We need a new insect-sized flapping-wing robot for the damage demonstrations, about 40 a year. Four of them get strutted together into one tethered flyer, so a single one needn't stand or balance. The point of the demo is a flyer that gets into a thorn bush, comes out torn and keeps beating. So build this one already damaged: ten spines pushed through whatever drives it, and about a fifth of the left wing's area cut away. The spines are flat, 10 mm long, 0.15 mm thick, and taper from 1 mm at the base to a point.

With the spines in, it should weigh under 200 mg and measure no more than 40 mm from tip to tip, taken with both wings whole. It beats at 400 Hz like the rest of the flyer. Damaged, each wing should still sweep at least 35 degrees. It has to lift its own weight plus 15 mg, its share of the struts and legs, and I want that after the damage too. Power comes down two thin wires from one channel of our bench amplifier: a one-sided sine, 1700 V in normal running and 1800 V at the very most, 10 mA peak. It only runs indoors, in our closed and interlocked flight box, about ten seconds at a time.

Students in the lab will build these under a microscope, so wherever possible the parts should find their own place instead of relying on steady hands. It's an expensive research piece, and weight matters more than cost. How you make it and who supplies what is up to you.

## Design

**What 200 mg and ten spines ask for**

At 168 mg plus 15 mg of struts, the wings must hold up 0.183 g × 9.81 = 1.8 mN, or 0.9 mN each on average. I allow 2.5 mN on a wing at mid-stroke. At the ends of a full stroke, a wing of roughly 0.6 mg, centred 5 mm from its axis, needs about 14 mN to turn round at 400 Hz. The third load case is the drive pushing against a blocked wing.

**A drive that can be stabbed**

1. **A soft dielectric muscle.** A magnetic motor of only 4 × 8 mm is 100 mm³ of steel and magnet, about 0.75 g. A piezo plate is light enough, but a 1 mm spine would crack it. Soft silicone with very thin electrodes can be pierced, and the fault current burns the electrodes back round each hole.

2. **Many thin layers, wound up.** The strip is 52 × 9 × 0.21 mm: seven silicone plies with six nanotube electrodes between them. Across a 0.033 mm ply, 1700 V gives 52 V/µm. One solid 0.21 mm layer would need nearly 11 kV for the same field. Six turns make a roll of about 98 mm³, or 108 mg. I rate it at 0.36 N blocked when whole at 1800 V. With ten needles I rate it at 0.22 N at 1700 V and 0.26 N at 1800 V. All three are estimates to be tested.

3. **Held at its middle, one wing at each end.** I expect the pierced roll to resonate freely near 500 Hz. Fixed at one end instead, it would fall to 350 Hz or less, below the beat. A thread loop ties the middle to both rails and keeps the roll from buckling.

4. **Glass-epoxy needles.** They don't conduct. A blade starts each slit 0.05 mm narrower than the needle, which then wedges in place.

**Turning a quarter of a millimetre into a wingbeat**

5. **Flexures, not pins.** A 35 degree sweep on a 0.4 mm crank takes 0.24 mm of travel. Three pins with 0.02 mm of play each would waste a quarter of it. Each side is a slider-crank of carbon faces, 0.09 mm thick, on 0.025 mm polyimide film.

6. **A 0.4 mm crank.** The pierced roll moves 0.45 mm at each end when free, which gives 64 degrees. A 0.8 mm crank would give 32, short of the target before any air load. The effective lever stays between 0.36 and 0.43 mm over the range, so the worst torque is 0.22 × 0.36 = 0.08 N·mm. Air load needs 0.0025 × 7 = 0.018 N·mm. The roll's own spring does most of the turning round: 0.8 N/mm × 0.3 mm = 0.24 N at the end of the stroke.

7. **A range of 44 degrees forward and 43 back.** That is 0.6 mm of travel at each end. Voltage only lengthens the roll, so it is fitted with 3% stretch. Let go, it draws both wings 15 degrees forward, which centres the running stroke.

8. **A guide for the muscle's end.** A coupler between two flexures folds under thrust. The cross web therefore has a 0.51 mm slot in which connecting bar and input link run dry, with 0.06 mm of play on each side. The link can sway 0.12 mm, inside the 0.17 mm gap to the fixed laminate.

**Wings that pitch without a second drive**

9. **A passive hinge.** A second roll for pitch would add 108 mg and need another channel. Instead each wing hangs on a film 0.0127 mm thick, 2.15 mm long and free over 0.08 mm. At 2.65 GPa its stiffness is about 12 µN·m/rad. The leaves' edges meet at 60 degrees and stop it.

10. **A carbon frame with a polyester skin.** The wing is 10 mm long and 0.12 mm thick. Its spar tapers from 0.28 to 0.06 mm. The skin is 0.0025 mm thick and weighs about 0.09 mg.

**A stiff frame beside live caps**

11. **Eight flat carbon pieces, 0.16 mm thick, tabbed together.** I estimate 20 mg. A printed resin frame at 2.5 GPa, against 60 or more for carbon, would need some 24 times the section to stretch as little, and would break the mass limit alone.

12. **Glass-epoxy between muscle and linkage.** The carbon caps are the muscle's two poles, up to 1800 V apart. A glass-epoxy disc and bar carry the thrust and insulate. At full travel, 0.31 mm of air is left between cap and posts. That breaks down near 1.9 kV between smooth faces, sooner at cut edges, so it must be tested at 1800 V and the edges varnished if it arcs.

13. **Two enamelled copper leads**, 0.12 mm over the enamel and rated 3 kV. They are bonded with silver epoxy to tabs in front of the frame, and hang below it as a twisted pair, so that only the upper lengths flex with the caps.

**Making 40 a year without tooling**

- All sheet and film pieces: ultraviolet laser, which holds the 0.01 mm glue gaps. No die pays at this number.
- Links and hinge leaves: cut so that they hang in their plies, stacked on 1.5 mm dowels, hot-pressed onto the film, then freed with one cut. The dowels align them, not the student.
- Wing skins: cut so that they hang in film stretched on a card. A jig's dowels place the card and its stops the wing frame; once the two are glued, one cut frees the wing.
- Muscle: plies spin-coated and cured on each other, electrodes stamped through a mask, one strip cut and wound, slits started in a jig.
- Bought: wire, thread, cyanoacrylate, conductive adhesive, silver epoxy.

**Assembly, from the muscle outward**

1. Centre the caps on the roll in a vee, bake them on, and glue the rims.
2. Add discs and bars. Each bar's tenon centres its disc on the cap.
3. Slide on the end members, close the frame with the rails, and tie the roll's middle.
4. Slide in each transmission dry up to its shoulder. Gauge 0.51 mm between disc and posts, wick in glue, and check that both arms rest 15 degrees forward.
5. Seat a jig in the step under each arm, push the pitch hinge against its two stops and glue it on. Then glue on the wings.
6. Bond the leads, close the module in the flight box and raise the voltage in steps until the current spikes stop. On the open bench a hand could touch the bare caps at up to 1800 V. The box's interlock must cut the voltage, and the amplifier's bleed resistor discharge the roll, before a hand can reach them. Check both first.
7. Push in the needles, clearing again in the closed box after each. Don't flap the clipped wing before this: on a whole roll it could overrun its range.

Linkage and wings are glued, so service means replacing a transmission or a wing with its whole laminate.

**Check against the brief**

The model below doesn't yet have the greater lift asked for here, and that holds up its release.

- Damage: built in, with ten needles and about a fifth of the left wing gone. Survival: to be tested.
- Under 200 mg: met, 168 mg.
- Under 40 mm: met, 35.3 mm with whole wings and 33.3 mm with the left one clipped.
- 400 Hz and 35 degrees: to be tested. I estimate 41 degrees for the whole wing and 56 for the clipped one.
- Lift with 15 mg: missed when damaged, at an estimated 0.6 mN against 1.8. Whole and at 1800 V, I estimate 2.3 mN against 1.7, to be tested. Lift at the normal 1700 V isn't worked out yet. The damaged lift must more than triple, to 2.1 mN if the module grows to 200 mg, which takes a stronger roll, couplers that don't fold under its thrust and larger wings, sized together and then tested. The 32 mg still free make the roll only 1.3 times as strong, and each wing can grow by 2.3 mm, so if that falls short, which may give: the 200 mg, the 40 mm or the lift after the damage?
- Supply: met. About 1.8 nF at 1800 V and 400 Hz draws π × 400 × 1.8 nF × 1800 = 4.1 mA peak, of the 10 allowed.
- Ten-second runs: to be tested for heating.
- Self-locating parts: partly met. Caps need the vee, transmissions the gauge, and pitch hinges and wing skins their jigs, without which they would be placed by eye.
- 40 a year: the processes suit it. Bench hours and cost: not costed.

Weak spots to settle before release:

- The stroke film strains 0.0125 × 0.77 / 0.2 = 4.8% at full range and the pitch film about 8%, both past yield. Both need longer gaps, and the pitch leaves more thickness to keep their 60 degree stop. The coupler's two flexures strain up to 3.8% and 4.9%, so they need longer gaps too.
- Air alone pitches the wing only 2.5 × 0.75 / 12 = 0.16 rad. The rest must come from the wing's inertia, which I still have to work out.
- With the present roll, the coupler's margin against folding is thinnest at the back of the stroke. My estimates of the thrust that folds it there run from 0.4 N down to 0.17 N, which is below the drive's blocked 0.22 N, and a whole roll reaches 0.36 N. Links and films must be more than twice as wide, and wider still with longer gaps.
- Wear of the dry guide is unknown. It has to be measured: 0.05 mm more sway and the link touches the fixed laminate.
- Caps and beads are bare, and one side is live, so the frame must be held by something that insulates. That includes the flyer's struts, which aren't in the model yet.

design.py (build123d, millimetres) builds the pieces and their assembly, and ends with product, the parts list, where each made piece names the folder of its shop programs. Its other words: bodies: what moves as one, the first standing still; joins: how the copies of a body hold; joints: a tree, each at 0 in the pose drawn; flexible: thin and springy; loops: pins that close a linkage; springs: their two ends; cables: drawn only; order: each copy with the way it comes from, and how far; show: about six seconds of the product at work; stands: false if it is held, hung or bolted down; part_of: the larger machine; in_place: wound, tied or threaded where it sits; yearly: how many are made in a year; spec: the ratings, loads, sizes and flows of such a product; drives: what moves each axis; tools: tool points with their payload.

FILE: design.py
"""Two-winged flapping module with a rolled soft muscle, pierced by ten needles, its left wing clipped."""

import math
from collections import namedtuple

from build123d import *


Stock = namedtuple("Stock", "name grade")
CARBON = Stock("carbon fibre laminate 0/90/0, outer fibres along the piece", "phenolic laminate")
WING_CARBON = Stock("carbon fibre laminate 0/-45/0, outer fibres along the spar", "phenolic laminate")
GLASS_EPOXY = Stock("glass-epoxy laminate FR4", "phenolic laminate")
POLYIMIDE = Stock("polyimide film, 2.5 to 2.8 GPa", "PET")
POLYESTER = Stock("biaxially drawn polyester film", "PET")
MULTILAYER = Stock("two-part silicone under 10 Shore A with nanotube electrodes, 0.3 to 0.35 MPa as a stack", "silicone")

RIGHT, LEFT = 1, -1
SIDES = (RIGHT, LEFT)
HEIGHT = 15.0
GLUE = 0.01  # a cyanoacrylate bond line; the fits need an ultraviolet laser, which holds this

# Airframe: eight flat pieces, tabbed together
FRAME_SHEET = 0.16
MORTISE = FRAME_SHEET + 2 * GLUE
FRAME_LENGTH = 13.6
RAIL_SPACING = 5.6
INSIDE_HEIGHT = RAIL_SPACING - FRAME_SHEET
RAIL_WIDTH = 2.2
HEAD_START, HEAD_RADIUS, HEAD_CORNER = 5.25, 1.7, 0.3
NOTCH_Y, NOTCH_DEPTH = -0.4, 0.5  # an open slot in each head
RAIL_SLOT_START, RAIL_SLOT_END, RAIL_SLOT_WIDTH = 0.55, 5.1, 1.0
HORN_GAP, HORN_ROOT, HORN_TIP, HORN_REACH = 0.24, 0.45, 0.2, 0.45
POST_START, POST_WIDTH = 5.35, 0.85
FRONT_POST_Y = -1.1
TENON, TENON_X, TENON_PROUD = 0.7, 5.75, 0.12  # it stands proud of the rail to take a fillet of glue
OVER_TENONS = RAIL_SPACING + FRAME_SHEET + 2 * TENON_PROUD
WEB_X = 5.65
WEB_TAB, WEB_TAB_PITCH, WEB_TAB_PROUD = 0.8, 2.0, 0.05
GUIDE_HEIGHT, GUIDE_PLAY = 3.6, 0.06  # the cross web's slot guides bar and input link, with this play on each side; the link then sways 0.12 at most
TONGUE_END, FOOT_HEIGHT = 6.6, 0.6

# Transmission: a slider-crank of two laminates, each carbon, bond ply, film, bond ply, carbon, with a spacer between them.
# The links hang in their plies. Each laminate is pinned and pressed flat, then both with the spacer; one cut then frees the whole transmission.
PANEL_PIN, PANEL_PINS = 1.5, [(-4, -2), (5, 2)]  # dowels in the scrap, round a transmission or a pitch hinge
FACE_SHEET, FLEXURE_FILM = 0.09, 0.025
BOND_PLY = 0.0125  # acrylic sheet adhesive, tacked to each face and cut with it, so that none lies in a gap
FACE_OFFSET = FLEXURE_FILM / 2 + BOND_PLY + FACE_SHEET / 2
LAMINATE = 2 * FACE_OFFSET + FACE_SHEET
LINK_HEIGHT = 1.25
STROKE_FLEXURE, CRANK_FLEXURE, INPUT_FLEXURE = 0.2, 0.2, 0.15  # the gaps in which the films bend: 3% of strain over a stroke of 55 degrees, 5% at the range's ends
STROKE_X = 6.9
CRANK = 0.4  # between the two films: 2500 rad/m
CRANK_LEAD = 0.15  # the crank's flexure lies this far outboard of the stroke axis
CRANK_LINK, COUPLER_LINK = 0.3, 0.3
INPUT_LINK = 1.2  # it stays in the guide through the whole stroke
COUPLER = COUPLER_LINK + (INPUT_FLEXURE + CRANK_FLEXURE) / 2  # flexure to flexure; guided, it bears a thrust of 0.5 N at mid-stroke, 0.7 at the front and 0.4 at the back
BOND_WINDOW = (0.15, 0.5)  # in the films, amid input link, coupler and backing leaves: the bond plies flow into it and join each link's two faces
CRANK_END = CRANK_LEAD + CRANK_FLEXURE / 2 + CRANK_LINK
INPUT_X = STROKE_X + CRANK_LEAD - COUPLER  # the input flexure at mid-stroke
SHOULDER = STROKE_X - WEB_X - FRAME_SHEET / 2 - GLUE  # the ground link stops on the cross web, so far inboard of the stroke axis
KEY_HEIGHT, KEY_LENGTH = 0.55, 0.4  # its key passes through a mortise of the web, and stands proud to take a fillet of glue
ARM_UNDERSIDE, ARM_SHOULDER, ARM_TIP = 0.05, 1.0, 2.25
REAR_POST_Y = CRANK + LAMINATE / 2 + GLUE + FRAME_SHEET / 2
WEB_Y = (FRONT_POST_Y + REAR_POST_Y) / 2
SWEEP = {RIGHT: 18, LEFT: 0}
SWEEP_BACK, SWEEP_FRONT = -43, 44  # 1.2 mm of muscle travel; at resonance it swings to both sides of its discharged length

# Pitch hinge: a third laminate, with a toothed ply on its front, pinned, pressed and freed in the same way
HINGE_LENGTH, HINGE_GAP, HINGE_FILM = 2.15, 0.08, 0.0127
LEAF_SHEET = 0.05  # the leaves' edges meet at 60 degrees of pitch
LEAF_OFFSET = HINGE_FILM / 2 + BOND_PLY + LEAF_SHEET / 2
LAP_OFFSET = LEAF_OFFSET + LEAF_SHEET / 2 + BOND_PLY  # where the teeth and the wing's root lie on the front backing leaf
PITCH = 60
HINGE_START, HINGE_DROP = 0.75, 0.15
HINGE_BEHIND = LAMINATE / 2 + GLUE + LEAF_SHEET / 2 + LEAF_OFFSET
UPPER_LEAF_HEIGHT, UPPER_LEAF_FLAT, UPPER_LEAF_END = 0.65, 0.7, 0.2
LOWER_LEAF_START, LOWER_LEAF_DEPTH, BACKING_DEPTH = 0.4, 0.55, 0.95
COMB_START, TOOTH_START, TOOTH, TOOTH_DEPTH, TOOTH_ROOT = 1.1, 1.3, 0.25, 0.8, 0.4

# Wing: x along the span from the hinge's inner end, y up from the hinge line; the tip is 10 out
WING_SHEET = 0.12
MEMBRANE = 0.0025
LEADING_START, LEADING_LENGTH, LEADING_RISE = (2.4, 0.15), 4.85, 7.5
WING_ARCS = [(4.8, 26), (0.95, 107), (3.4, 28), (20, 9), (4.6, 28)]  # radius and turn, round the tip and along the trailing edge
SPAR = [0.28, 0.1, 0.06, 0.06]  # its width at the root, at the end of the leading edge, and after each of the tip's arcs
RIB, RIB_ANGLE = 0.07, 39
RIB_STARTS = [(3.25, -0.25), (6.1, 0.6)]
ROOT_KNEE, ROOT_NECK = (COMB_START, -1.45), (2.3, -LOWER_LEAF_DEPTH - GLUE)
KNEE_WIDTH, KNEE_RADIUS, KNEE_BLEND = 0.2, 0.5, 0.3
ROOT_UNDERSIDE = [(4.25, 0.35), (2.5, -1.1), (COMB_START, -1.1)]
ROOT_WINDOWS = [[(2.8, 0.1), (3.65, 0.18), (3.2, -0.15)], [(2.65, -0.1), (2.8, -0.05), (3.1, -0.3), (2.6, -0.7)]]
WINDOW_CORNER = 0.05
CLIP_AT, CLIP_ANGLE = 7.9, 85  # takes a fifth of the area

# Muscle: one strip, wound six times. Its seven silicone plies are spin-coated and cured on each other, so it is solid throughout;
# the six nanotube electrodes stamped on between them are under 0.00003 thick and aren't drawn
STRIP_LENGTH, ROLL_LENGTH = 52.0, 9.0  # as cut
STRETCH = 0.03  # of each half, with the transmissions flat; let go, the roll draws both wings 15 degrees forward, which centres the running stroke
COVER_PLY, ACTIVE_PLY = 0.0225, 0.033  # from turn to turn the two cover plies meet and make one more active layer
PLIES = [COVER_PLY, *[ACTIVE_PLY] * 5, COVER_PLY]
ELECTRODE_MARGIN = 0.65  # live and return reach one end of the roll in turn; this much is masked off at the other, and at the strip's ends
STRIP = sum(PLIES)
MASK_PINS = [(-4, 0), (STRIP_LENGTH + 4, 0)]  # on the strip's centre line, so that one mask, turned over, serves both poles
WINDING = STRIP + 0.005  # from turn to turn
TURNS = 6
ROLL_FLAT = 0.75  # the pierced 4 mm roll is an oval of 3.6 x 4.3
HALF_TURNS = 2 * TURNS
CORE_RADIUS = (STRIP_LENGTH - (HALF_TURNS + 1) * ROLL_FLAT) / (HALF_TURNS * math.pi) - (HALF_TURNS - 1) * WINDING / 4
TURN_RADII = [CORE_RADIUS + k * WINDING / 2 for k in range(HALF_TURNS)]
ROLL_RADIUS = TURN_RADII[-1] + STRIP / 2
SPIRAL_START = (WINDING / 2 - CORE_RADIUS, -ROLL_FLAT / 2)
ROLL_LIFT = WINDING / 4  # centres the spiral
CONTACT = 0.03
CAP_SHEET, CAP_DIAMETER = FACE_SHEET, 4.4  # flush with the roll; at full travel about 0.3 of air is left between a live cap and the posts
TAB_WIDTH, TAB_REACH, TAB_RISE = 1.0, 2.95, 12
RIM_LENGTH, RIM_THICKNESS = 0.55, 0.04  # a thin band of glue round each end
BEAD_LENGTH, BEAD_REACH = 1.3, 2.9
BEAD_DIAMETER, BEAD_LIFT = {RIGHT: 0.55, LEFT: 0.5}, {RIGHT: 0, LEFT: 0.15}  # and how far above the tab's middle each lies
RUN_LENGTH, RUN_DIAMETER, RUN_LEAN = 3.2, 0.3, 26  # epoxy that ran down the right lead
LEAD = 0.12  # over the enamel
TWIST_X, TWIST_LENGTH, TWIST_LEAN = 0.65, 5.5, 11  # the leads hang together, and run on to the amplifier; their twist
LEAD_ARCS = {RIGHT: [(3.5, 32), (12, 19)], LEFT: [(8, -11), (60, -4)]}  # radius and turn, on up toward the caps
DISC_SHEET, DISC_DIAMETER = 0.075, 2.6  # at full travel it stays 0.23 off the posts, and 0.15 on the longest roll
BAR_SHEET, BAR_HEIGHT = 0.15, LINK_HEIGHT
BAR_TENON = 1.05  # through disc and cap
BAR_FILLET = 0.35  # of glue, on both sides of the bar's root, where it leaves under 2 MPa at peak force
BAR_Y = -(LAMINATE / 2 + GLUE + BAR_SHEET / 2)  # keeps the drive film on the muscle's axis
GUIDE_Y, GUIDE_WIDTH = -(BAR_SHEET + GLUE) / 2, BAR_SHEET + GLUE + LAMINATE + 2 * GUIDE_PLAY
THREAD, THREAD_BEND = 0.18, 0.4
KNOT, KNOT_TAIL, TAIL_ANGLE = 0.6, 1.3, 40

# Needles: where each crosses the middle (x, z), its rise, yaw and twist, and how far its base stands out
NEEDLE_LENGTH, NEEDLE_BASE, NEEDLE_SHEET = 10.0, 1.0, 0.15
NEEDLE_POINTS = [(0, NEEDLE_BASE / 2), (0, -NEEDLE_BASE / 2), (NEEDLE_LENGTH, 0)]
NEEDLE_WEDGE = 0.5
NEEDLES = [
    (-3.15, 0.2, 19, 3, 13, 5.2),
    (-1.7, 0.3, -36, -15, -23, 5.3),
    (-1.35, -0.5, 7, 3, 10, 4.8),
    (-0.85, -0.5, 17, 4, 13, 5.9),
    (0.3, 0.1, -12, 2, 26, 4.5),
    (0.95, -0.1, -32, -13, -57, 5.4),
    (1.35, -0.5, 42, 6, 9, 6.1),
    (1.75, -0.1, 22, 16, 28, 5.4),
    (2.0, -0.2, -22, -5, 32, 5.0),
    (2.45, 0.1, -3, 6, 26, 4.4),
]


def four_bar(sweep):
    """At a wing's sweep: how far the muscle's end stands out from mid-stroke, the coupler's sweep, and the crank flexure's x and y."""
    a = math.radians(sweep)
    x = STROKE_X + CRANK_LEAD * math.cos(a) - CRANK * math.sin(a)
    y = CRANK - CRANK_LEAD * math.sin(a) - CRANK * math.cos(a)
    tilt = math.asin(-y / COUPLER)
    return x - COUPLER * math.cos(tilt) - INPUT_X, math.degrees(tilt), x, y


SHIFT = {side: four_bar(SWEEP[side])[0] for side in SIDES}
TILT = {side: four_bar(SWEEP[side])[1] for side in SIDES}
STRETCHED_LENGTH = ROLL_LENGTH * (1 + STRETCH)  # at mid-stroke, centred under its tie
FITTED_LENGTH = STRETCHED_LENGTH + SHIFT[RIGHT] + SHIFT[LEFT]
DISC_FACE = STRETCHED_LENGTH / 2 + CONTACT + CAP_SHEET + GLUE + DISC_SHEET  # at mid-stroke
BAR_END = INPUT_X - INPUT_FLEXURE / 2  # its lap on the input link, the same on both sides, sets the stretch and the wing's rest, and takes up the roll's scatter of 0.15


# Airframe


def make_rail():
    with BuildPart() as rail:
        with BuildSketch() as outline:
            with Locations((FRAME_LENGTH / 2 - HEAD_RADIUS, 0)):
                Circle(HEAD_RADIUS)
            split(bisect_by=Plane.YZ.offset(HEAD_START))
            fillet(outline.vertices().group_by(Axis.X)[0], HEAD_CORNER)
            Rectangle(HEAD_START, RAIL_WIDTH, align=(Align.MIN, Align.CENTER))
            inner, edge = HORN_GAP / 2, RAIL_WIDTH / 2
            horn = [(inner + HORN_ROOT, edge), (inner + HORN_TIP, edge + HORN_REACH), (inner, edge + HORN_REACH)]
            Polygon(*horn, *[(x, -y) for x, y in reversed(horn)], align=None)
            with Locations(((RAIL_SLOT_START + RAIL_SLOT_END) / 2, 0)):
                SlotOverall(RAIL_SLOT_END - RAIL_SLOT_START, RAIL_SLOT_WIDTH, mode=Mode.SUBTRACT)
            with Locations((TENON_X, FRONT_POST_Y), (TENON_X, REAR_POST_Y)):
                Rectangle(TENON + 2 * GLUE, MORTISE, mode=Mode.SUBTRACT)
            with Locations((WEB_X, WEB_Y)):
                Rectangle(MORTISE, TENON + 2 * GLUE, mode=Mode.SUBTRACT)
            with Locations((FRAME_LENGTH / 2, NOTCH_Y)):
                Rectangle(2 * NOTCH_DEPTH, MORTISE, mode=Mode.SUBTRACT)
            mirror(about=Plane.YZ)
        extrude(amount=FRAME_SHEET / 2, both=True)
    return rail.part


def post_outline():
    """What both posts share: the strip, a tenon for each rail and three mortises for the cross web."""
    with BuildSketch() as outline:
        with Locations((POST_START, 0)):
            Rectangle(POST_WIDTH, INSIDE_HEIGHT, align=(Align.MIN, Align.CENTER))
        with Locations((TENON_X, 0)):
            Rectangle(TENON, OVER_TENONS)
        with Locations((WEB_X, 0)), GridLocations(0, WEB_TAB_PITCH, 1, 3):
            Rectangle(MORTISE, WEB_TAB + 2 * GLUE, mode=Mode.SUBTRACT)
    return outline.sketch


def make_front_post():
    with BuildPart() as post:
        extrude(post_outline(), FRAME_SHEET / 2, both=True)
    return post.part


def make_rear_post():
    """Its tongue carries the transmission's fixed leg; its feet brace it against the rails."""
    outer = POST_START + POST_WIDTH
    with BuildPart() as post:
        extrude(post_outline(), FRAME_SHEET / 2, both=True)
        with BuildSketch():
            with Locations(((outer + TONGUE_END) / 2, 0)):
                Rectangle(TONGUE_END - outer, LINK_HEIGHT)
                with GridLocations(0, INSIDE_HEIGHT - FOOT_HEIGHT, 1, 2):
                    Rectangle(TONGUE_END - outer, FOOT_HEIGHT)
        extrude(amount=FRAME_SHEET / 2, both=True)
    return post.part


def make_cross_web():
    """Joins front and rear post; its slot guides the muscle's end, so that the coupler can't fold, and its mortise takes the ground link's key."""
    between = REAR_POST_Y - FRONT_POST_Y
    with BuildPart() as web:
        with BuildSketch():
            Rectangle(between - FRAME_SHEET, INSIDE_HEIGHT)
            Rectangle(TENON, OVER_TENONS)
            with GridLocations(0, WEB_TAB_PITCH, 1, 3):
                Rectangle(between + FRAME_SHEET + 2 * WEB_TAB_PROUD, WEB_TAB)
            with Locations((GUIDE_Y - WEB_Y, 0)):
                SlotOverall(GUIDE_HEIGHT, GUIDE_WIDTH, rotation=90, mode=Mode.SUBTRACT)
            with Locations((CRANK - WEB_Y, 0)):
                Rectangle(LAMINATE + 2 * GLUE, KEY_HEIGHT + 2 * GLUE, mode=Mode.SUBTRACT)
        extrude(amount=FRAME_SHEET / 2, both=True)
    return web.part


# Muscle


def spiral():
    """The strip's middle, from the core outward: each half turn is half a winding wider than the last."""
    with BuildLine() as line:
        flat = PolarLine(SPIRAL_START, ROLL_FLAT, 90)
        for radius in TURN_RADII:
            turn = JernArc(flat @ 1, flat % 1, radius, -180)
            flat = PolarLine(turn @ 1, ROLL_FLAT, direction=turn % 1)
    return line.wire()


def make_muscle_roll():
    """Cut and wound plain, then slit; drawn as it sits, stretched between the bars and pierced by the needles."""
    with BuildPart() as roll:
        with BuildSketch():
            trace(spiral(), line_width=STRIP)
        extrude(amount=FITTED_LENGTH / 2, both=True)
        for slit in SLITS:
            with BuildSketch(Plane(slit)):
                Polygon(*NEEDLE_POINTS, align=None)
            extrude(amount=NEEDLE_SHEET / 2, both=True, mode=Mode.SUBTRACT)
    return roll.part


def cap_outline():
    with BuildSketch() as outline:
        Circle(CAP_DIAMETER / 2)
        Rectangle(TAB_REACH, TAB_WIDTH, align=(Align.MIN, Align.CENTER))
    return outline.sketch


def make_cap():
    with BuildPart() as cap:
        with BuildSketch():
            add(cap_outline())
            with Locations(Rot(0, 0, -TAB_RISE) * Pos(-BAR_Y, 0)):
                Rectangle(BAR_SHEET + 2 * GLUE, BAR_TENON + 2 * GLUE, mode=Mode.SUBTRACT)
        extrude(amount=CAP_SHEET / 2, both=True)
    return cap.part


def make_contact_layer():
    """Conductive adhesive over the cap's inner face and tab: it joins the electrodes' edges to the lead."""
    with BuildPart() as layer:
        extrude(cap_outline(), CONTACT / 2, both=True)
    return layer.part


def make_rim_bond(side):
    """The band of glue round one end of the roll."""
    with BuildPart() as bond:
        with BuildSketch():
            SlotOverall(ROLL_FLAT + 2 * (ROLL_RADIUS + RIM_THICKNESS - ROLL_LIFT), 2 * (ROLL_RADIUS + RIM_THICKNESS), rotation=90)
            with BuildLine():
                top, bottom = ROLL_LIFT + ROLL_FLAT / 2, ROLL_LIFT - ROLL_FLAT / 2
                over = CenterArc((WINDING / 2, top), ROLL_RADIUS - WINDING / 2, 0, 180)
                under = CenterArc((0, bottom), ROLL_RADIUS, 180, 180)
                Polyline(over @ 1, (-ROLL_RADIUS, top), under @ 0)
                Line(under @ 1, over @ 0)
            make_face(mode=Mode.SUBTRACT)
        extrude(amount=-side * RIM_LENGTH)
    return bond.part


RUN = Plane(
    (BEAD_REACH, -TAB_WIDTH / 2, 0),
    z_dir=Vector(0, -math.cos(math.radians(RUN_LEAN)), math.sin(math.radians(RUN_LEAN))).rotate(Axis.Z, -TAB_RISE),
)


def make_lead_bead(side):
    """Silver epoxy round the end of a cap's tab, and as far as it ran down the lead."""
    with BuildPart() as bead:
        with BuildSketch():
            with Locations((BEAD_REACH, BEAD_LIFT[side])):
                Ellipse(BEAD_DIAMETER[side] / 2, BEAD_LENGTH / 2)
            split(bisect_by=Plane.YZ.offset(BEAD_REACH))
        revolve(axis=Axis((BEAD_REACH, 0, 0), (0, 1, 0)))
        if side == RIGHT:
            with BuildSketch(RUN):
                Circle(RUN_DIAMETER / 2)
            extrude(amount=RUN_LENGTH)
            with BuildSketch(RUN):
                Circle(LEAD / 2 + GLUE)
            extrude(amount=RUN_LENGTH, mode=Mode.SUBTRACT)
        extrude(cap_outline(), (CAP_SHEET + CONTACT) / 2, both=True, mode=Mode.SUBTRACT)
    return bead.part


def lead_path(side):
    """One lead, from the top of the twist to just under the frame."""
    with BuildLine(Plane.XZ.offset(-side * (LEAD - GLUE) / 2)) as path:
        start, heading = (0, TWIST_LENGTH), (0, 1)
        for radius, turn in LEAD_ARCS[side]:
            arc = JernArc(start, heading, radius, -turn)
            start, heading = arc @ 1, arc % 1
    return path.wire()


def make_tether():
    """The length of both leads that hangs still; above it they flex with the caps."""
    with BuildSketch() as pair:
        with GridLocations(0, LEAD - GLUE, 1, 2):
            Circle(LEAD / 2)
    paths = [lead_path(side) for side in SIDES]
    with BuildPart() as tether:
        add(Solid.extrude_linear_with_rotation(pair.face(), (0, 0, 0), (0, 0, TWIST_LENGTH + LEAD), 360))
        for path in paths:
            with BuildSketch(Plane(path @ 0, z_dir=path % 0)):
                Circle(LEAD / 2 - GLUE)
            sweep(path=path)
    return tether.part


def make_connector_disc():
    """Spreads the bar's thrust over the middle of the cap, and covers the live cap toward the input link."""
    with BuildPart() as disc:
        with BuildSketch():
            Circle(DISC_DIAMETER / 2)
            with Locations((BAR_Y, 0)):
                Rectangle(BAR_SHEET + 2 * GLUE, BAR_TENON + 2 * GLUE, mode=Mode.SUBTRACT)
        extrude(amount=DISC_SHEET / 2, both=True)
    return disc.part


def make_connecting_bar():
    """Insulates the live cap from the transmission and the frame; its tenon centres the disc on the cap, and its shoulders stop on the disc."""
    with BuildPart() as bar:
        with BuildSketch():
            Rectangle(BAR_END - DISC_FACE, BAR_HEIGHT, align=(Align.MIN, Align.CENTER))
            Rectangle(DISC_SHEET + GLUE + CAP_SHEET, BAR_TENON, align=(Align.MAX, Align.CENTER))
        extrude(amount=BAR_SHEET / 2, both=True)
    return bar.part


def make_bar_fillet():
    """Glue in the corner between bar and disc; it also seals the slot over the live cap."""
    with BuildPart() as bond:
        with BuildSketch(Plane.XZ):
            Polygon((0, 0), (BAR_FILLET, 0), (0, BAR_FILLET), align=None)
        extrude(amount=BAR_HEIGHT / 2, both=True)
    return bond.part


STRAND_Y = (RAIL_WIDTH + THREAD) / 2
CINCH_Z = INSIDE_HEIGHT / 2 - THREAD


def make_restraint():
    """A loop of thread over both rails and round the roll's middle, knotted at each rail; it keeps the roll from buckling."""
    top, round_roll, corner = (RAIL_SPACING + FRAME_SHEET + THREAD) / 2 + GLUE, ROLL_RADIUS + THREAD / 2 + GLUE, THREAD / 2 + GLUE
    knot = top + (KNOT - THREAD) / 2 + GLUE
    leave = math.degrees(math.acos((STRAND_Y + THREAD_BEND) / (round_roll + THREAD_BEND)))
    with BuildPart() as loop:
        with BuildLine() as path:
            flat = Line((round_roll, 0), (round_roll, ROLL_FLAT / 2))
            wrap = JernArc(flat @ 1, flat % 1, round_roll, leave)
            waist = JernArc(wrap @ 1, wrap % 1, THREAD_BEND, -leave)
            strand = Line(waist @ 1, (STRAND_Y, top - corner))
            edge = JernArc(strand @ 1, strand % 1, corner, 90)
            Line(edge @ 1, (0, top))
        with BuildSketch(Plane(flat @ 0, z_dir=flat % 0)):
            Circle(THREAD / 2)
        sweep(path=path.wire())
        mirror(about=Plane.YZ)
        with Locations((0, knot)):
            Sphere(KNOT / 2)
        mirror(about=Plane.XZ)
        with Locations((0, -knot)):
            Cylinder(THREAD / 2, KNOT_TAIL, rotation=(90 + TAIL_ANGLE, 0, 0), align=(Align.CENTER, Align.CENTER, Align.MIN))
    return loop.part


def make_cinch_tie():
    """Draws the restraint's two strands together between roll and rail."""
    with BuildPart() as tie:
        with BuildLine() as path:
            strand = Line((-STRAND_Y, -THREAD), (STRAND_Y, -THREAD))
            turn = JernArc(strand @ 1, strand % 1, THREAD, 180)
            back = Line(turn @ 1, (-STRAND_Y, THREAD))
            JernArc(back @ 1, back % 1, THREAD, 180)
        with BuildSketch(Plane(strand @ 0, z_dir=strand % 0)):
            Circle(THREAD / 2)
        sweep(path=path.wire())
    return tie.part


def make_needle():
    with BuildPart() as needle:
        with BuildSketch():
            Polygon(*NEEDLE_POINTS, align=None)
        extrude(amount=NEEDLE_SHEET / 2, both=True)
    return needle.part


# Transmission: each link has its origin on the flexure that it turns about


def link_face(start, length, sheet=FACE_SHEET):
    with BuildPart() as face:
        with BuildSketch():
            with Locations((start, 0)):
                Rectangle(length, LINK_HEIGHT, align=(Align.MIN, Align.CENTER))
        extrude(amount=sheet / 2, both=True)
    return face.part


def ground_points(end):
    half, key = LINK_HEIGHT / 2, KEY_HEIGHT / 2
    upper = [(end, half), (-SHOULDER, half), (-SHOULDER, key), (-SHOULDER - KEY_LENGTH, key)]
    return [*upper, *[(x, -y) for x, y in reversed(upper)]]


def make_ground_link():
    with BuildPart() as face:
        with BuildSketch():
            Polygon(*ground_points(-STROKE_FLEXURE / 2), align=None)
        extrude(amount=FACE_SHEET / 2, both=True)
    return face.part


def make_input_link():
    return link_face(-INPUT_FLEXURE / 2 - INPUT_LINK, INPUT_LINK)


def make_coupler():
    return link_face(INPUT_FLEXURE / 2, COUPLER_LINK)


def make_crank_link():
    return link_face(CRANK_END - CRANK_LINK, CRANK_LINK)


def make_crank_spacer():
    """Sets the two films one crank length apart."""
    return link_face(CRANK_END - CRANK_LINK, CRANK_LINK, FRAME_SHEET)


def arm_points(start):
    half = LINK_HEIGHT / 2
    return [(start, -half), (CRANK_END, -half), (CRANK_END, ARM_UNDERSIDE), (ARM_TIP, ARM_UNDERSIDE), (ARM_SHOULDER, half), (start, half)]


def make_wing_arm():
    with BuildPart() as arm:
        with BuildSketch():
            Polygon(*arm_points(STROKE_FLEXURE / 2), align=None)
        extrude(amount=FACE_SHEET / 2, both=True)
    return arm.part


def flexure_radius(gap, angle):
    return gap / 2 / math.tan(math.radians(abs(angle)) / 2)


def film_strip(root, flexures):
    """A film's edge, in the XZ plane: the root link, then for each flexure its gap, its angle and the link that follows it."""
    start = -flexures[0][0] / 2
    with BuildSketch(Plane.XZ) as edge:
        with BuildLine():
            link = Line((start - root, 0), (start, 0))
            for gap, angle, length in flexures:
                bend = JernArc(link @ 1, link % 1, flexure_radius(gap, angle), angle) if angle else PolarLine(link @ 1, gap, direction=link % 1)
                link = PolarLine(bend @ 1, length, direction=bend % 1)
        trace(line_width=FLEXURE_FILM)
    return edge.sketch


def drive_flexures(side):
    return [(INPUT_FLEXURE, side * TILT[side], COUPLER_LINK), (CRANK_FLEXURE, side * (SWEEP[side] - TILT[side]), CRANK_LINK)]


INPUT_MIDDLE, COUPLER_MIDDLE = -(INPUT_FLEXURE + INPUT_LINK) / 2, (INPUT_FLEXURE + COUPLER_LINK) / 2


def make_drive_film(side):
    """Runs through input link, coupler and crank link; flat when free, and drawn bent as it sits."""
    with BuildPart() as film:
        extrude(film_strip(INPUT_LINK, drive_flexures(side)), LINK_HEIGHT / 2, both=True)
        for tilt, middle in ((0, INPUT_MIDDLE), (TILT[side], COUPLER_MIDDLE)):
            with BuildSketch(Plane.XY.rotated((0, -side * tilt, 0))):
                with Locations((middle, 0)):
                    Rectangle(*BOND_WINDOW)
            extrude(amount=FLEXURE_FILM, both=True, mode=Mode.SUBTRACT)
    return film.part


def ground_flexures(side):
    return [(STROKE_FLEXURE, side * SWEEP[side], CRANK_LEAD)]


def make_ground_film(side):
    """Runs through ground link and wing arm, and its one flexure is the stroke axis; flat when free, and drawn bent as it sits."""
    inner = STROKE_FLEXURE / 2 + CRANK_LEAD
    with BuildPart() as film:
        extrude(film_strip(CRANK_LEAD, ground_flexures(side)), LINK_HEIGHT / 2, both=True)
        with BuildSketch():
            Polygon(*ground_points(-inner), align=None)
        extrude(amount=FLEXURE_FILM / 2, both=True)
        with BuildSketch(Plane.XY.rotated((0, -side * SWEEP[side], 0))):
            Polygon(*arm_points(inner), align=None)
        extrude(amount=FLEXURE_FILM / 2, both=True)
    return film.part


# Pitch hinge and wing

UPPER_EDGE = [(HINGE_LENGTH, UPPER_LEAF_END), (UPPER_LEAF_FLAT, UPPER_LEAF_HEIGHT), (0, UPPER_LEAF_HEIGHT)]
LOWER_EDGE = [(0, -LOWER_LEAF_START), (COMB_START, -LOWER_LEAF_DEPTH)]
BACKING_EDGE = [*LOWER_EDGE, (COMB_START, -BACKING_DEPTH), (HINGE_LENGTH, -BACKING_DEPTH)]
LAP_MIDDLE = ((COMB_START + HINGE_LENGTH) / 2, -LOWER_LEAF_DEPTH)
BELOW_GAP = [(HINGE_LENGTH, -HINGE_GAP / 2), (0, -HINGE_GAP / 2)]


def comb(play):
    """The line along which the hinge's two teeth and the wing's root interlock."""
    points = []
    for start, before, after in ((TOOTH_START, LOWER_LEAF_DEPTH, TOOTH_ROOT), (TOOTH_START + 2 * TOOTH, TOOTH_ROOT, LOWER_LEAF_DEPTH)):
        a, b = start - play, start + TOOTH + play
        points += [(a, -before - play), (a, -TOOTH_DEPTH - play), (b, -TOOTH_DEPTH - play), (b, -after - play)]
    return points


TOOTHED_EDGE = [*LOWER_EDGE, *comb(0), (HINGE_LENGTH, -LOWER_LEAF_DEPTH)]


def hinge_ply(points, sheet):
    with BuildPart() as ply:
        with BuildSketch():
            Polygon(*points, align=None)
        extrude(amount=sheet / 2, both=True)
    return ply.part


def make_upper_leaf():
    return hinge_ply([(0, HINGE_GAP / 2), (HINGE_LENGTH, HINGE_GAP / 2), *UPPER_EDGE], LEAF_SHEET)


def make_toothed_leaf():
    """Lies on the front backing leaf; its teeth locate the wing's root."""
    return hinge_ply([*TOOTHED_EDGE, *BELOW_GAP], LEAF_SHEET)


def make_backing_leaf():
    """One on each side of the film; they reach on behind the teeth, as a lap for the wing's root."""
    return hinge_ply([*BACKING_EDGE, *BELOW_GAP], LEAF_SHEET)


def make_hinge_film():
    """Its window, under the lap, lets the bond plies join the two backing leaves."""
    with BuildPart() as film:
        with BuildSketch():
            Polygon(*BACKING_EDGE, *UPPER_EDGE, align=None)
            with Locations(LAP_MIDDLE):
                Rectangle(*BOND_WINDOW, mode=Mode.SUBTRACT)
        extrude(amount=HINGE_FILM / 2, both=True)
    return film.part


def planform():
    """The wing's outline, without the lap that lies on the hinge."""
    lap = -BACKING_DEPTH - GLUE
    with BuildSketch() as outline:
        with BuildLine():
            edge = PolarLine(LEADING_START, LEADING_LENGTH, LEADING_RISE)
            for radius, turn in WING_ARCS:
                edge = JernArc(edge @ 1, edge % 1, radius, -turn)
            Polyline(edge @ 1, ROOT_KNEE, (COMB_START, lap), (ROOT_NECK[0], lap), ROOT_NECK, LEADING_START)
        make_face()
        fillet(outline.vertices().sort_by_distance(ROOT_KNEE)[0], KNEE_RADIUS)
    return outline.sketch


CLIP = Plane((CLIP_AT, 0, 0), z_dir=Vector(0, 1, 0).rotate(Axis.Z, CLIP_ANGLE))


def inward(edge, along, width):
    """The point so far inside an edge of the wing's outline."""
    return edge @ along + (edge % along).rotate(Axis.Z, -90) * width


def make_wing_frame(clipped=False):
    shape = planform()
    root_vein_end = shape.vertices().sort_by(Axis.Y)[0]
    with BuildPart() as frame:
        with BuildSketch() as veins:
            with BuildLine():  # spar, tapering along the leading edge and round the tip
                outer = PolarLine(LEADING_START, LEADING_LENGTH, LEADING_RISE)
                inner = Polyline(outer @ 0, inward(outer, 0, SPAR[0]), inward(outer, 1, SPAR[1]))
                for (radius, turn), wide, narrow in zip(WING_ARCS, SPAR[1:], SPAR[2:]):
                    outer = JernArc(outer @ 1, outer % 1, radius, -turn)
                    inner = ThreePointArc(inward(outer, 0, wide), inward(outer, 0.5, (wide + narrow) / 2), inward(outer, 1, narrow))
                Line(outer @ 1, inner @ 1)
            make_face()
            for start in RIB_STARTS:
                with Locations(start):
                    Rectangle(LEADING_LENGTH, RIB, rotation=-RIB_ANGLE, align=(Align.MIN, Align.CENTER))
            vein = Vector(root_vein_end) - Vector(ROOT_KNEE)
            with Locations(ROOT_KNEE):
                Rectangle(vein.length, RIB, rotation=math.degrees(math.atan2(vein.Y, vein.X)), align=(Align.MIN, Align.MIN))
                Rectangle(KNEE_WIDTH, 2 * KNEE_RADIUS, align=(Align.MIN, Align.CENTER))
            add(shape, mode=Mode.INTERSECT)
            Polygon(*reversed([(COMB_START, -LOWER_LEAF_DEPTH - GLUE), *comb(GLUE), ROOT_NECK, LEADING_START, *ROOT_UNDERSIDE]), align=None)
            fillet(veins.vertices().sort_by_distance(Vector(ROOT_KNEE) + Vector(KNEE_WIDTH, 0))[0], KNEE_BLEND)
            for corners in ROOT_WINDOWS:
                with BuildLine():
                    FilletPolyline(*reversed(corners), radius=WINDOW_CORNER, close=True)
                make_face(mode=Mode.SUBTRACT)
        extrude(amount=WING_SHEET / 2, both=True)
        if clipped:
            split(bisect_by=CLIP)
    return frame.part


def make_clipped_wing_frame():
    return make_wing_frame(clipped=True)


def make_membrane(clipped=False):
    with BuildPart() as membrane:
        extrude(planform(), MEMBRANE / 2, both=True)
        if clipped:
            split(bisect_by=CLIP)
    return membrane.part


def make_clipped_membrane():
    return make_membrane(clipped=True)


# Places


def link(side, x, y, sweep=0.0):
    """A link's place: x outward along it, y up, swept toward the front."""
    a = math.radians(sweep)
    return Plane((side * x, y, HEIGHT), x_dir=(side * math.cos(a), -math.sin(a), 0), z_dir=(-math.sin(a), -side * math.cos(a), 0)).location


def behind(side, depth):
    return Pos(0, 0, -side * depth)


def across(x, y=0.0):
    """The place of a piece that stands square to the muscle: x to the rear, y up."""
    return Plane.YZ.offset(x).location * Pos(y, HEIGHT)


def tabbed(x):
    """The same, with x along a cap's tab."""
    return across(x) * Rot(0, 180, 0) * Rot(0, 0, TAB_RISE)


def pierce(x, z, rise, yaw, twist, out):
    return Pos(x, 0, HEIGHT + z) * Rot(0, 0, 90 + yaw) * Rot(0, rise, 0) * Rot(90 + twist, 0, 0) * Pos(-out, 0, 0)

END_X = {side: side * (STRETCHED_LENGTH / 2 + SHIFT[side]) for side in SIDES}
ROLL = across((END_X[RIGHT] + END_X[LEFT]) / 2) * Pos(0, ROLL_LIFT)
SLITS = [ROLL.inverse() * pierce(*aim) * Pos(-NEEDLE_WEDGE, 0, 0) for aim in NEEDLES]
BAR = {side: link(side, DISC_FACE + SHIFT[side], BAR_Y) for side in SIDES}
GROUND = {side: link(side, STROKE_X, CRANK) for side in SIDES}
INPUT = {side: link(side, INPUT_X + SHIFT[side], 0) for side in SIDES}
COUPLING = {side: link(side, INPUT_X + SHIFT[side], 0, TILT[side]) for side in SIDES}
ARM = {side: link(side, STROKE_X, CRANK, SWEEP[side]) for side in SIDES}
HINGE = {side: ARM[side] * Pos(HINGE_START, -HINGE_DROP) * behind(side, HINGE_BEHIND) for side in SIDES}
WING = {side: HINGE[side] * behind(side, -LAP_OFFSET - WING_SHEET / 2) for side in SIDES}
SKIN = {side: WING[side] * behind(side, (WING_SHEET + MEMBRANE) / 2) for side in SIDES}
BEAD = {side: tabbed(END_X[side] + side * (CONTACT + CAP_SHEET) / 2) for side in SIDES}
LEAD_Y = (BEAD[RIGHT] * RUN.location).position.Y
TETHER = Pos(TWIST_X, LEAD_Y, 0) * Rot(0, -TWIST_LEAN, 0)
FACES = [(side, ply) for side in SIDES for ply in (-1, 1)]  # front and rear face of each side

if __name__ == "__main__":
    rail, front_post, rear_post, cross_web = make_rail(), make_front_post(), make_rear_post(), make_cross_web()
    cap, contact_layer, disc, bar = make_cap(), make_contact_layer(), make_connector_disc(), make_connecting_bar()
    ground_link, input_link, coupler, crank_link = make_ground_link(), make_input_link(), make_coupler(), make_crank_link()
    spacer, wing_arm, cinch_tie, needle, bar_fillet = make_crank_spacer(), make_wing_arm(), make_cinch_tie(), make_needle(), make_bar_fillet()
    upper_leaf, toothed_leaf, backing_leaf, hinge_film = make_upper_leaf(), make_toothed_leaf(), make_backing_leaf(), make_hinge_film()
    assembly = Compound(children=[
        *[Pos(0, 0, HEIGHT + up * RAIL_SPACING / 2) * rail for up in (-1, 1)],  # Rail
        *[link(s, 0, FRONT_POST_Y) * front_post for s in SIDES],  # Front post
        *[link(s, 0, REAR_POST_Y) * rear_post for s in SIDES],  # Rear post
        *[across(s * WEB_X, WEB_Y) * cross_web for s in SIDES],  # Cross web
        ROLL * make_muscle_roll(),  # Muscle roll-1
        *[tabbed(END_X[s] + s * CONTACT / 2) * contact_layer for s in SIDES],  # Contact layer
        *[tabbed(END_X[s] + s * (CONTACT + CAP_SHEET / 2)) * cap for s in SIDES],  # Cap
        across(END_X[RIGHT]) * make_rim_bond(RIGHT),  # Right rim bond-1
        across(END_X[LEFT]) * make_rim_bond(LEFT),  # Left rim bond-1
        BEAD[RIGHT] * make_lead_bead(RIGHT),  # Right lead bead-1
        BEAD[LEFT] * make_lead_bead(LEFT),  # Left lead bead-1
        TETHER * make_tether(),  # Tether-1
        *[across(s * (DISC_FACE + SHIFT[s] - DISC_SHEET / 2)) * disc for s in SIDES],  # Connector disc
        *[BAR[s] * bar for s in SIDES],  # Connecting bar
        *[BAR[s] * Rot(turn, 0, 0) * Pos(0, 0, BAR_SHEET / 2) * bar_fillet for s in SIDES for turn in (0, 180)],  # Bar fillet
        across(0) * make_restraint(),  # Restraint-1
        *[Pos(0, 0, HEIGHT + up * CINCH_Z) * Rot(0, 0, 90) * cinch_tie for up in (-1, 1)],  # Cinch tie
        *[pierce(*aim) * needle for aim in NEEDLES],  # Needle
        GROUND[RIGHT] * make_ground_film(RIGHT),  # Right ground film-1
        GROUND[LEFT] * make_ground_film(LEFT),  # Left ground film-1
        INPUT[RIGHT] * make_drive_film(RIGHT),  # Right drive film-1
        INPUT[LEFT] * make_drive_film(LEFT),  # Left drive film-1
        *[GROUND[s] * behind(s, ply * FACE_OFFSET) * ground_link for s, ply in FACES],  # Ground link
        *[ARM[s] * behind(s, ply * FACE_OFFSET) * wing_arm for s, ply in FACES],  # Wing arm
        *[INPUT[s] * behind(s, ply * FACE_OFFSET) * input_link for s, ply in FACES],  # Input link
        *[COUPLING[s] * behind(s, ply * FACE_OFFSET) * coupler for s, ply in FACES],  # Coupler
        *[ARM[s] * behind(s, ply * FACE_OFFSET - CRANK) * crank_link for s, ply in FACES],  # Crank link
        *[ARM[s] * behind(s, -CRANK / 2) * spacer for s in SIDES],  # Crank spacer
        *[HINGE[s] * hinge_film for s in SIDES],  # Hinge film
        *[HINGE[s] * behind(s, ply * LEAF_OFFSET) * upper_leaf for s, ply in FACES],  # Upper leaf
        *[HINGE[s] * behind(s, ply * LEAF_OFFSET) * backing_leaf for s, ply in FACES],  # Backing leaf
        *[HINGE[s] * behind(s, -LAP_OFFSET - LEAF_SHEET / 2) * toothed_leaf for s in SIDES],  # Toothed leaf
        WING[RIGHT] * make_wing_frame(),  # Wing frame-1
        WING[LEFT] * make_clipped_wing_frame(),  # Clipped wing frame-1
        SKIN[RIGHT] * make_membrane(),  # Membrane-1
        SKIN[LEFT] * make_clipped_membrane(),  # Clipped membrane-1
    ])


MUSCLE = "Muscle roll-1"


def point(place, x=0.0, y=0.0, z=0.0):
    return [round(v, 4) for v in (place * Pos(x, y, z)).position]


def way(vector):
    return [round(v, 4) + 0 for v in vector]


def put(copy, coming_from, travel=3):
    return {"put": [copy], "from": coming_from, "travel": travel}


def laid(ply, faces, coming_from):
    """The faces that hang in one ply go onto the panel's pins together."""
    return [{"group": ply, "steps": [{"put": [faces[0]]}, *[put(face, coming_from) for face in faces[1:]]]}, put(f"@{ply}", coming_from)]


def poured(copy):
    return {"put": [copy], "in_place": "poured"}


def half(side):
    """One side of the module: its bodies, bonds, joints, lead, and the steps that build it."""
    n, word = SIDES.index(side) + 1, "right" if side == RIGHT else "left"
    front_post, rear_post, web, contact, cap, disc, bar, spacer, hinge_film, toothed = (
        f"{piece}-{n}" for piece in ("Front post", "Rear post", "Cross web", "Contact layer", "Cap", "Connector disc", "Connecting bar",
                                     "Crank spacer", "Hinge film", "Toothed leaf"))
    rim, bead, ground_film, drive_film = (f"{word.capitalize()} {piece}-1" for piece in ("rim bond", "lead bead", "ground film", "drive film"))
    ground, arms, inputs, couplers, cranks, uppers, backings = (  # each the front and the rear face
        [f"{piece}-{2 * n - 1}", f"{piece}-{2 * n}"] for piece in ("Ground link", "Wing arm", "Input link", "Coupler", "Crank link", "Upper leaf", "Backing leaf"))
    fillets = [f"Bar fillet-{2 * n - 1}", f"Bar fillet-{2 * n}"]
    frame, skin = ("Wing frame-1", "Membrane-1") if side == RIGHT else ("Clipped wing frame-1", "Clipped membrane-1")

    end, coupling, arm, wing = (f"{word} {body}" for body in ("muscle end", "coupler", "arm", "wing"))
    bodies = {
        end: [contact, cap, rim, bead, disc, bar, *fillets, *inputs],
        coupling: couplers,
        arm: [*arms, *cranks, spacer, *uppers, ground_film, drive_film, hinge_film],  # each film is bonded to the arm, and flexes beside it
        wing: [frame, skin, toothed, *backings],
    }

    bonds = [
        (web, [front_post, rear_post, "Rail-1", "Rail-2", *ground]),
        (front_post, ["Rail-1", "Rail-2"]),
        (rear_post, ["Rail-1", "Rail-2", ground[1]]),
        (contact, [cap, rim, bead]),
        (cap, [disc, bead]),
        (bar, [disc, *fillets, inputs[0]]),
        (disc, fillets),
        (ground_film, [*ground, *arms]),
        (drive_film, [*inputs, *couplers, *cranks]),
        *[(front, [rear]) for front, rear in (inputs, couplers, backings)],  # through the films' windows
        (spacer, [cranks[1], arms[0]]),
        (arms[1], [uppers[0]]),
        (hinge_film, [*uppers, *backings]),
        (backings[0], [toothed, frame]),
        (frame, [toothed, skin]),
    ]

    forward, outboard, ahead, astern = [0, 0, -side], [side, 0, 0], [0, -1, 0], [0, 1, 0]
    before, after = way(ARM[side].z_axis.direction * side), way(ARM[side].z_axis.direction * -side)
    travel = [round(four_bar(sweep)[0] - SHIFT[side], 3) for sweep in (SWEEP_FRONT, SWEEP_BACK)]
    tilts = [four_bar(sweep)[1] - TILT[side] for sweep in range(SWEEP_BACK, SWEEP_FRONT + 1)]
    joints = [
        # The muscle's end runs dry in the cross web's slot, which takes the coupler's side thrust; the films hold it at its height
        {"name": f"{word} muscle", "type": "slide", "on": "frame", "moves": end, "at": [END_X[side], 0, HEIGHT], "axis": outboard, "range": travel},
        {"name": f"{word} input flexure", "type": "hinge", "on": end, "moves": coupling, "at": point(INPUT[side]), "axis": forward,
         "range": [round(min(tilts), 2), round(max(tilts), 2)], "flexes": drive_film},
        {"name": f"{word} stroke", "type": "hinge", "on": "frame", "moves": arm, "at": point(ARM[side]), "axis": forward,
         "range": [SWEEP_BACK - SWEEP[side], SWEEP_FRONT - SWEEP[side]], "flexes": ground_film},
        {"name": f"{word} pitch", "type": "hinge", "on": arm, "moves": wing, "at": point(HINGE[side], HINGE_LENGTH / 2),
         "axis": way(ARM[side].x_axis.direction * side), "range": [-PITCH, PITCH], "flexes": hinge_film, "holds_by": "load"},
    ]

    hanging = lead_path(side).moved(TETHER)
    if side == RIGHT:
        run = BEAD[side] * RUN.location
        at_cap = [[end, point(run, z=along), way(run.z_axis.direction)] for along in (0, RUN_LENGTH)]
    else:
        at_cap = [[end, point(BEAD[side], BEAD_REACH, BEAD_LIFT[side] - TAB_WIDTH / 2), way((-(hanging % 1) - Vector(0, 0, 1)).normalized())]]

    return {
        "bodies": bodies,
        "joins": [[a, b, "glue"] for a, others in bonds for b in others],
        "joints": joints,
        "loop": {"between": [coupling, arm], "at": point(COUPLING[side], COUPLER), "axis": forward, "flexes": drive_film},
        "drive": {"joint": f"{word} muscle", "by": [MUSCLE, cap], "rated": FORCE, "peak": PEAK_FORCE, "speed": round(math.pi * FREE_HZ * FREE_TRAVEL / 2, -1)},
        "work": {"drive": f"{word} muscle", "by": "motor", "out": f"{word} stroke", "travel": SWEEP_FRONT - SWEEP_BACK, "newtons": round(FORCE * CRANK, 3), "rated": PEAK_FORCE},
        "loads": [
            {"joint": f"{word} muscle", "newtons": PROOF_FORCE},
            {"on": frame, "newtons": AIR_LOAD, "way": after, "at": point(WING[side], *PRESSURE_CENTRE)},
            {"on": frame, "newtons": INERTIA_LOAD, "way": before, "at": point(WING[side], *PERCUSSION_CENTRE)},
        ],
        "lead": {"d": LEAD, "finish": ENAMEL, "through": [*at_cap, ["frame", way(hanging @ 1), way(-(hanging % 1))]]},
        "cap": [poured(contact), put(cap, outboard), poured(rim), put(disc, outboard), put(bar, outboard), *map(poured, fillets)],
        "end member": [
            {"group": f"{word} end member", "steps": [{"put": [web]}, put(front_post, ahead), put(rear_post, astern)]},
            put(f"@{word} end member", outboard),
        ],
        "transmission": [
            {"group": f"{word} transmission", "steps": [
                {"put": [ground_film]},
                *laid(f"{word} rear ground ply", [ground[1], arms[1]], astern),
                *laid(f"{word} front ground ply", [ground[0], arms[0]], ahead),
                put(spacer, before),
                {"group": f"{word} drive leg", "steps": [
                    {"put": [drive_film]},
                    *laid(f"{word} rear drive ply", [inputs[1], couplers[1], cranks[1]], astern),
                    *laid(f"{word} front drive ply", [inputs[0], couplers[0], cranks[0]], ahead)]},
                put(f"@{word} drive leg", before)]},
            put(f"@{word} transmission", outboard),
        ],
        "wing": [
            {"group": f"{word} pitch hinge", "steps": [
                {"put": [hinge_film]},
                *laid(f"{word} front hinge ply", [uppers[0], backings[0]], before),
                *laid(f"{word} rear hinge ply", [uppers[1], backings[1]], after),
                put(toothed, before)]},
            put(f"@{word} pitch hinge", after),
            {"group": f"{word} blade", "steps": [{"put": [frame]}, put(skin, after)]},
            put(f"@{word} blade", before),
        ],
        "terminal": poured(bead),
    }


def made(names, stock, finish, **more):
    return {name: {"folder": name.lower().replace(" ", "_"), "material": stock.grade, "stock": stock.name, "finish": finish, **more} for name in names}


def moment(sweeps, pitch):
    right, left = (round(four_bar(sweeps[side])[0] - SHIFT[side], 3) for side in SIDES)
    return {"move": {"right muscle": right, "left muscle": left, "right pitch": round(pitch), "left pitch": round(pitch)}, "seconds": 0.25, "steady": True}


FORCE, PEAK_FORCE = 0.22, 0.26
FREE_TRAVEL, FREE_HZ = 0.9, 500  # of the same roll, both ends together, at its free resonance; with wings it beats at 400 Hz
PROOF_FORCE = 0.36  # the transmissions must also bear an unpierced roll, blocked, at 1800 V
AIR_LOAD, PRESSURE_CENTRE = 0.0025, (6.25, -0.75)  # on a wing at mid-stroke in hover, and where it acts, under the hinge line
INERTIA_LOAD, PERCUSSION_CENTRE = 0.014, (5.7, 0.45)  # on the whole wing as it turns round at full stroke, and where the spar takes it
SHOW_SWEEP, SHOW_PITCH = 41, 55
PHASES = [k * math.pi / 4 for k in range(2, 25)]
BLACK, GREY, OLIVE, AMBER, PALE = "#201e1a plastic", "#55534b plastic", "#8d8b76 plastic", "#d08a1c plastic", "#a09c74 plastic"
DRAB, GLOSS, CREAM, ENAMEL = "#6b6548 plastic", "#22242a plastic", "#eee8d8 plastic", "#f0684a plastic"
HALVES = [half(side) for side in SIDES]


def each(key):
    return [side[key] for side in HALVES]


def joined(key):
    return [item for side in HALVES for item in side[key]]


product = {
    "name": "Soft-muscle flapping-wing microrobot",
    "yearly": 40,
    "pieces": {
        **made(["Rail", "Front post", "Rear post", "Cross web", "Cap"], CARBON, BLACK),
        **made(["Ground link", "Wing arm", "Input link", "Coupler", "Crank link", "Crank spacer"], CARBON, BLACK),
        **made(["Upper leaf", "Toothed leaf", "Backing leaf"], CARBON, GREY),
        **made(["Wing frame", "Clipped wing frame"], WING_CARBON, OLIVE),
        **made(["Right ground film", "Left ground film", "Right drive film", "Left drive film", "Hinge film"], POLYIMIDE, AMBER, flexible=True),
        **made(["Membrane", "Clipped membrane"], POLYESTER, "clear", flexible=True),
        **made(["Muscle roll"], MULTILAYER, "#33231a plastic"),
        **made(["Needle"], GLASS_EPOXY, PALE),
        **made(["Connecting bar"], GLASS_EPOXY, DRAB),
        **made(["Connector disc"], GLASS_EPOXY, BLACK),
        "Contact layer": {"bought": "conductive carbon-filled resin", "material": "resin", "finish": BLACK, "grams": 0.001},
        "Right rim bond": {"bought": "cyanoacrylate resin, right fillet", "material": "resin", "finish": GLOSS, "grams": 0.0005},
        "Left rim bond": {"bought": "cyanoacrylate resin, left fillet", "material": "resin", "finish": GLOSS, "grams": 0.0005},
        "Bar fillet": {"bought": "cyanoacrylate resin, bar fillet", "material": "resin", "finish": DRAB, "grams": 0.00006},
        "Right lead bead": {"bought": "conductive silver epoxy resin, right bead", "material": "resin", "finish": CREAM, "grams": 0.001},
        "Left lead bead": {"bought": "conductive silver epoxy resin, left bead", "material": "resin", "finish": CREAM, "grams": 0.0005},
        "Tether": {"bought": "fully insulated enamelled copper wire 0.07, 3 kV, two lengths", "material": "copper", "finish": ENAMEL, "flexible": True, "grams": 0.001},
        "Restraint": {"bought": "polyester thread 0.18, 25 long", "material": "fabric", "finish": "black fabric", "grams": 0.0006},
        "Cinch tie": {"bought": "polyester thread 0.18, 8 long", "material": "fabric", "finish": "black fabric", "grams": 0.0002},
    },
    "bodies": {"frame": [], **HALVES[0]["bodies"], **HALVES[1]["bodies"]},
    "joins": [
        *joined("joins"),
        *[["Restraint-1", copy, "tie"] for copy in ("Rail-1", "Rail-2", MUSCLE, "Cinch tie-1", "Cinch tie-2")],
        *[[f"Needle-{k}", MUSCLE, "press"] for k, _ in enumerate(NEEDLES, 1)],
    ],
    "joints": joined("joints"),
    "loops": each("loop"),  # the crank flexure closes each slider-crank; there is no pin
    "springs": [{"copy": MUSCLE, "from": ["left muscle end", [END_X[LEFT], 0, HEIGHT]], "to": ["right muscle end", [END_X[RIGHT], 0, HEIGHT]]}],
    # The two drives are the two ends of one muscle on one channel: voltage lengthens it, and it springs back
    "drives": each("drive"),
    "tools": [{"on": "Rail-2", "at": [0, 0, HEIGHT + RAIL_SPACING / 2], "payload_kg": 0.000015}],  # a quarter of the four-module vehicle's struts and legs
    # Supply: one channel of an amplifier off the robot, a one-sided sine of 1700 V (1800 at most) at 400 Hz, 4 mA peak into 1.8 nF.
    # Muscle: right lead, bead, contact layer and three live electrodes; across the plies to three return electrodes, left contact layer, bead and lead.
    # Beads and caps are bare, so it runs only in a closed, interlocked enclosure, and for seconds at a time: in 90 s such a roll warms to 70 C.
    # Current limit, bleed resistor and stop button are in the amplifier. The module has no board, sensor, encoder or brake.
    "cables": each("lead"),
    "order": [
        {"put": [MUSCLE]},
        *joined("cap"),  # each cap is centred on the roll in a vee, tab forward, and baked on under 18 g
        *joined("end member"),
        put("Rail-1", [0, 0, -1]),
        put("Rail-2", [0, 0, 1]),
        {"put": ["Restraint-1"], "in_place": "tied"},
        {"put": ["Cinch tie-1", "Cinch tie-2"], "in_place": "tied"},
        # Each transmission goes in dry, up to its shoulder. A gauge between disc and post holds the roll at its stretch, and glue is wicked into both laps.
        # The same gauge serves both ends; let go, both arms must rest 15 degrees forward.
        *joined("transmission"),
        *joined("wing"),
        {"put": ["Tether-1"], "in_place": "wound"},
        *each("terminal"),
        # Before the needles and after each, the voltage is raised in steps of 100 until the current's spikes stop: that burns the electrodes back round each fault.
        *[put(f"Needle-{k}", way(-pierce(*aim).x_axis.direction), NEEDLE_LENGTH) for k, aim in enumerate(NEEDLES, 1)],
    ],
    "show": [*[moment(dict.fromkeys(SIDES, SHOW_SWEEP * math.cos(phase)), -SHOW_PITCH * math.sin(phase)) for phase in PHASES], moment(SWEEP, 0)],
    "part_of": "four-module tethered flyer",  # it doesn't stand or hover alone: the flyer's struts, or a test mount, hold it by a rail
    "stands": False,
    "spec": {"grams": 0.168, "volts": 1700, "work": each("work"), "loads": joined("loads")},
}
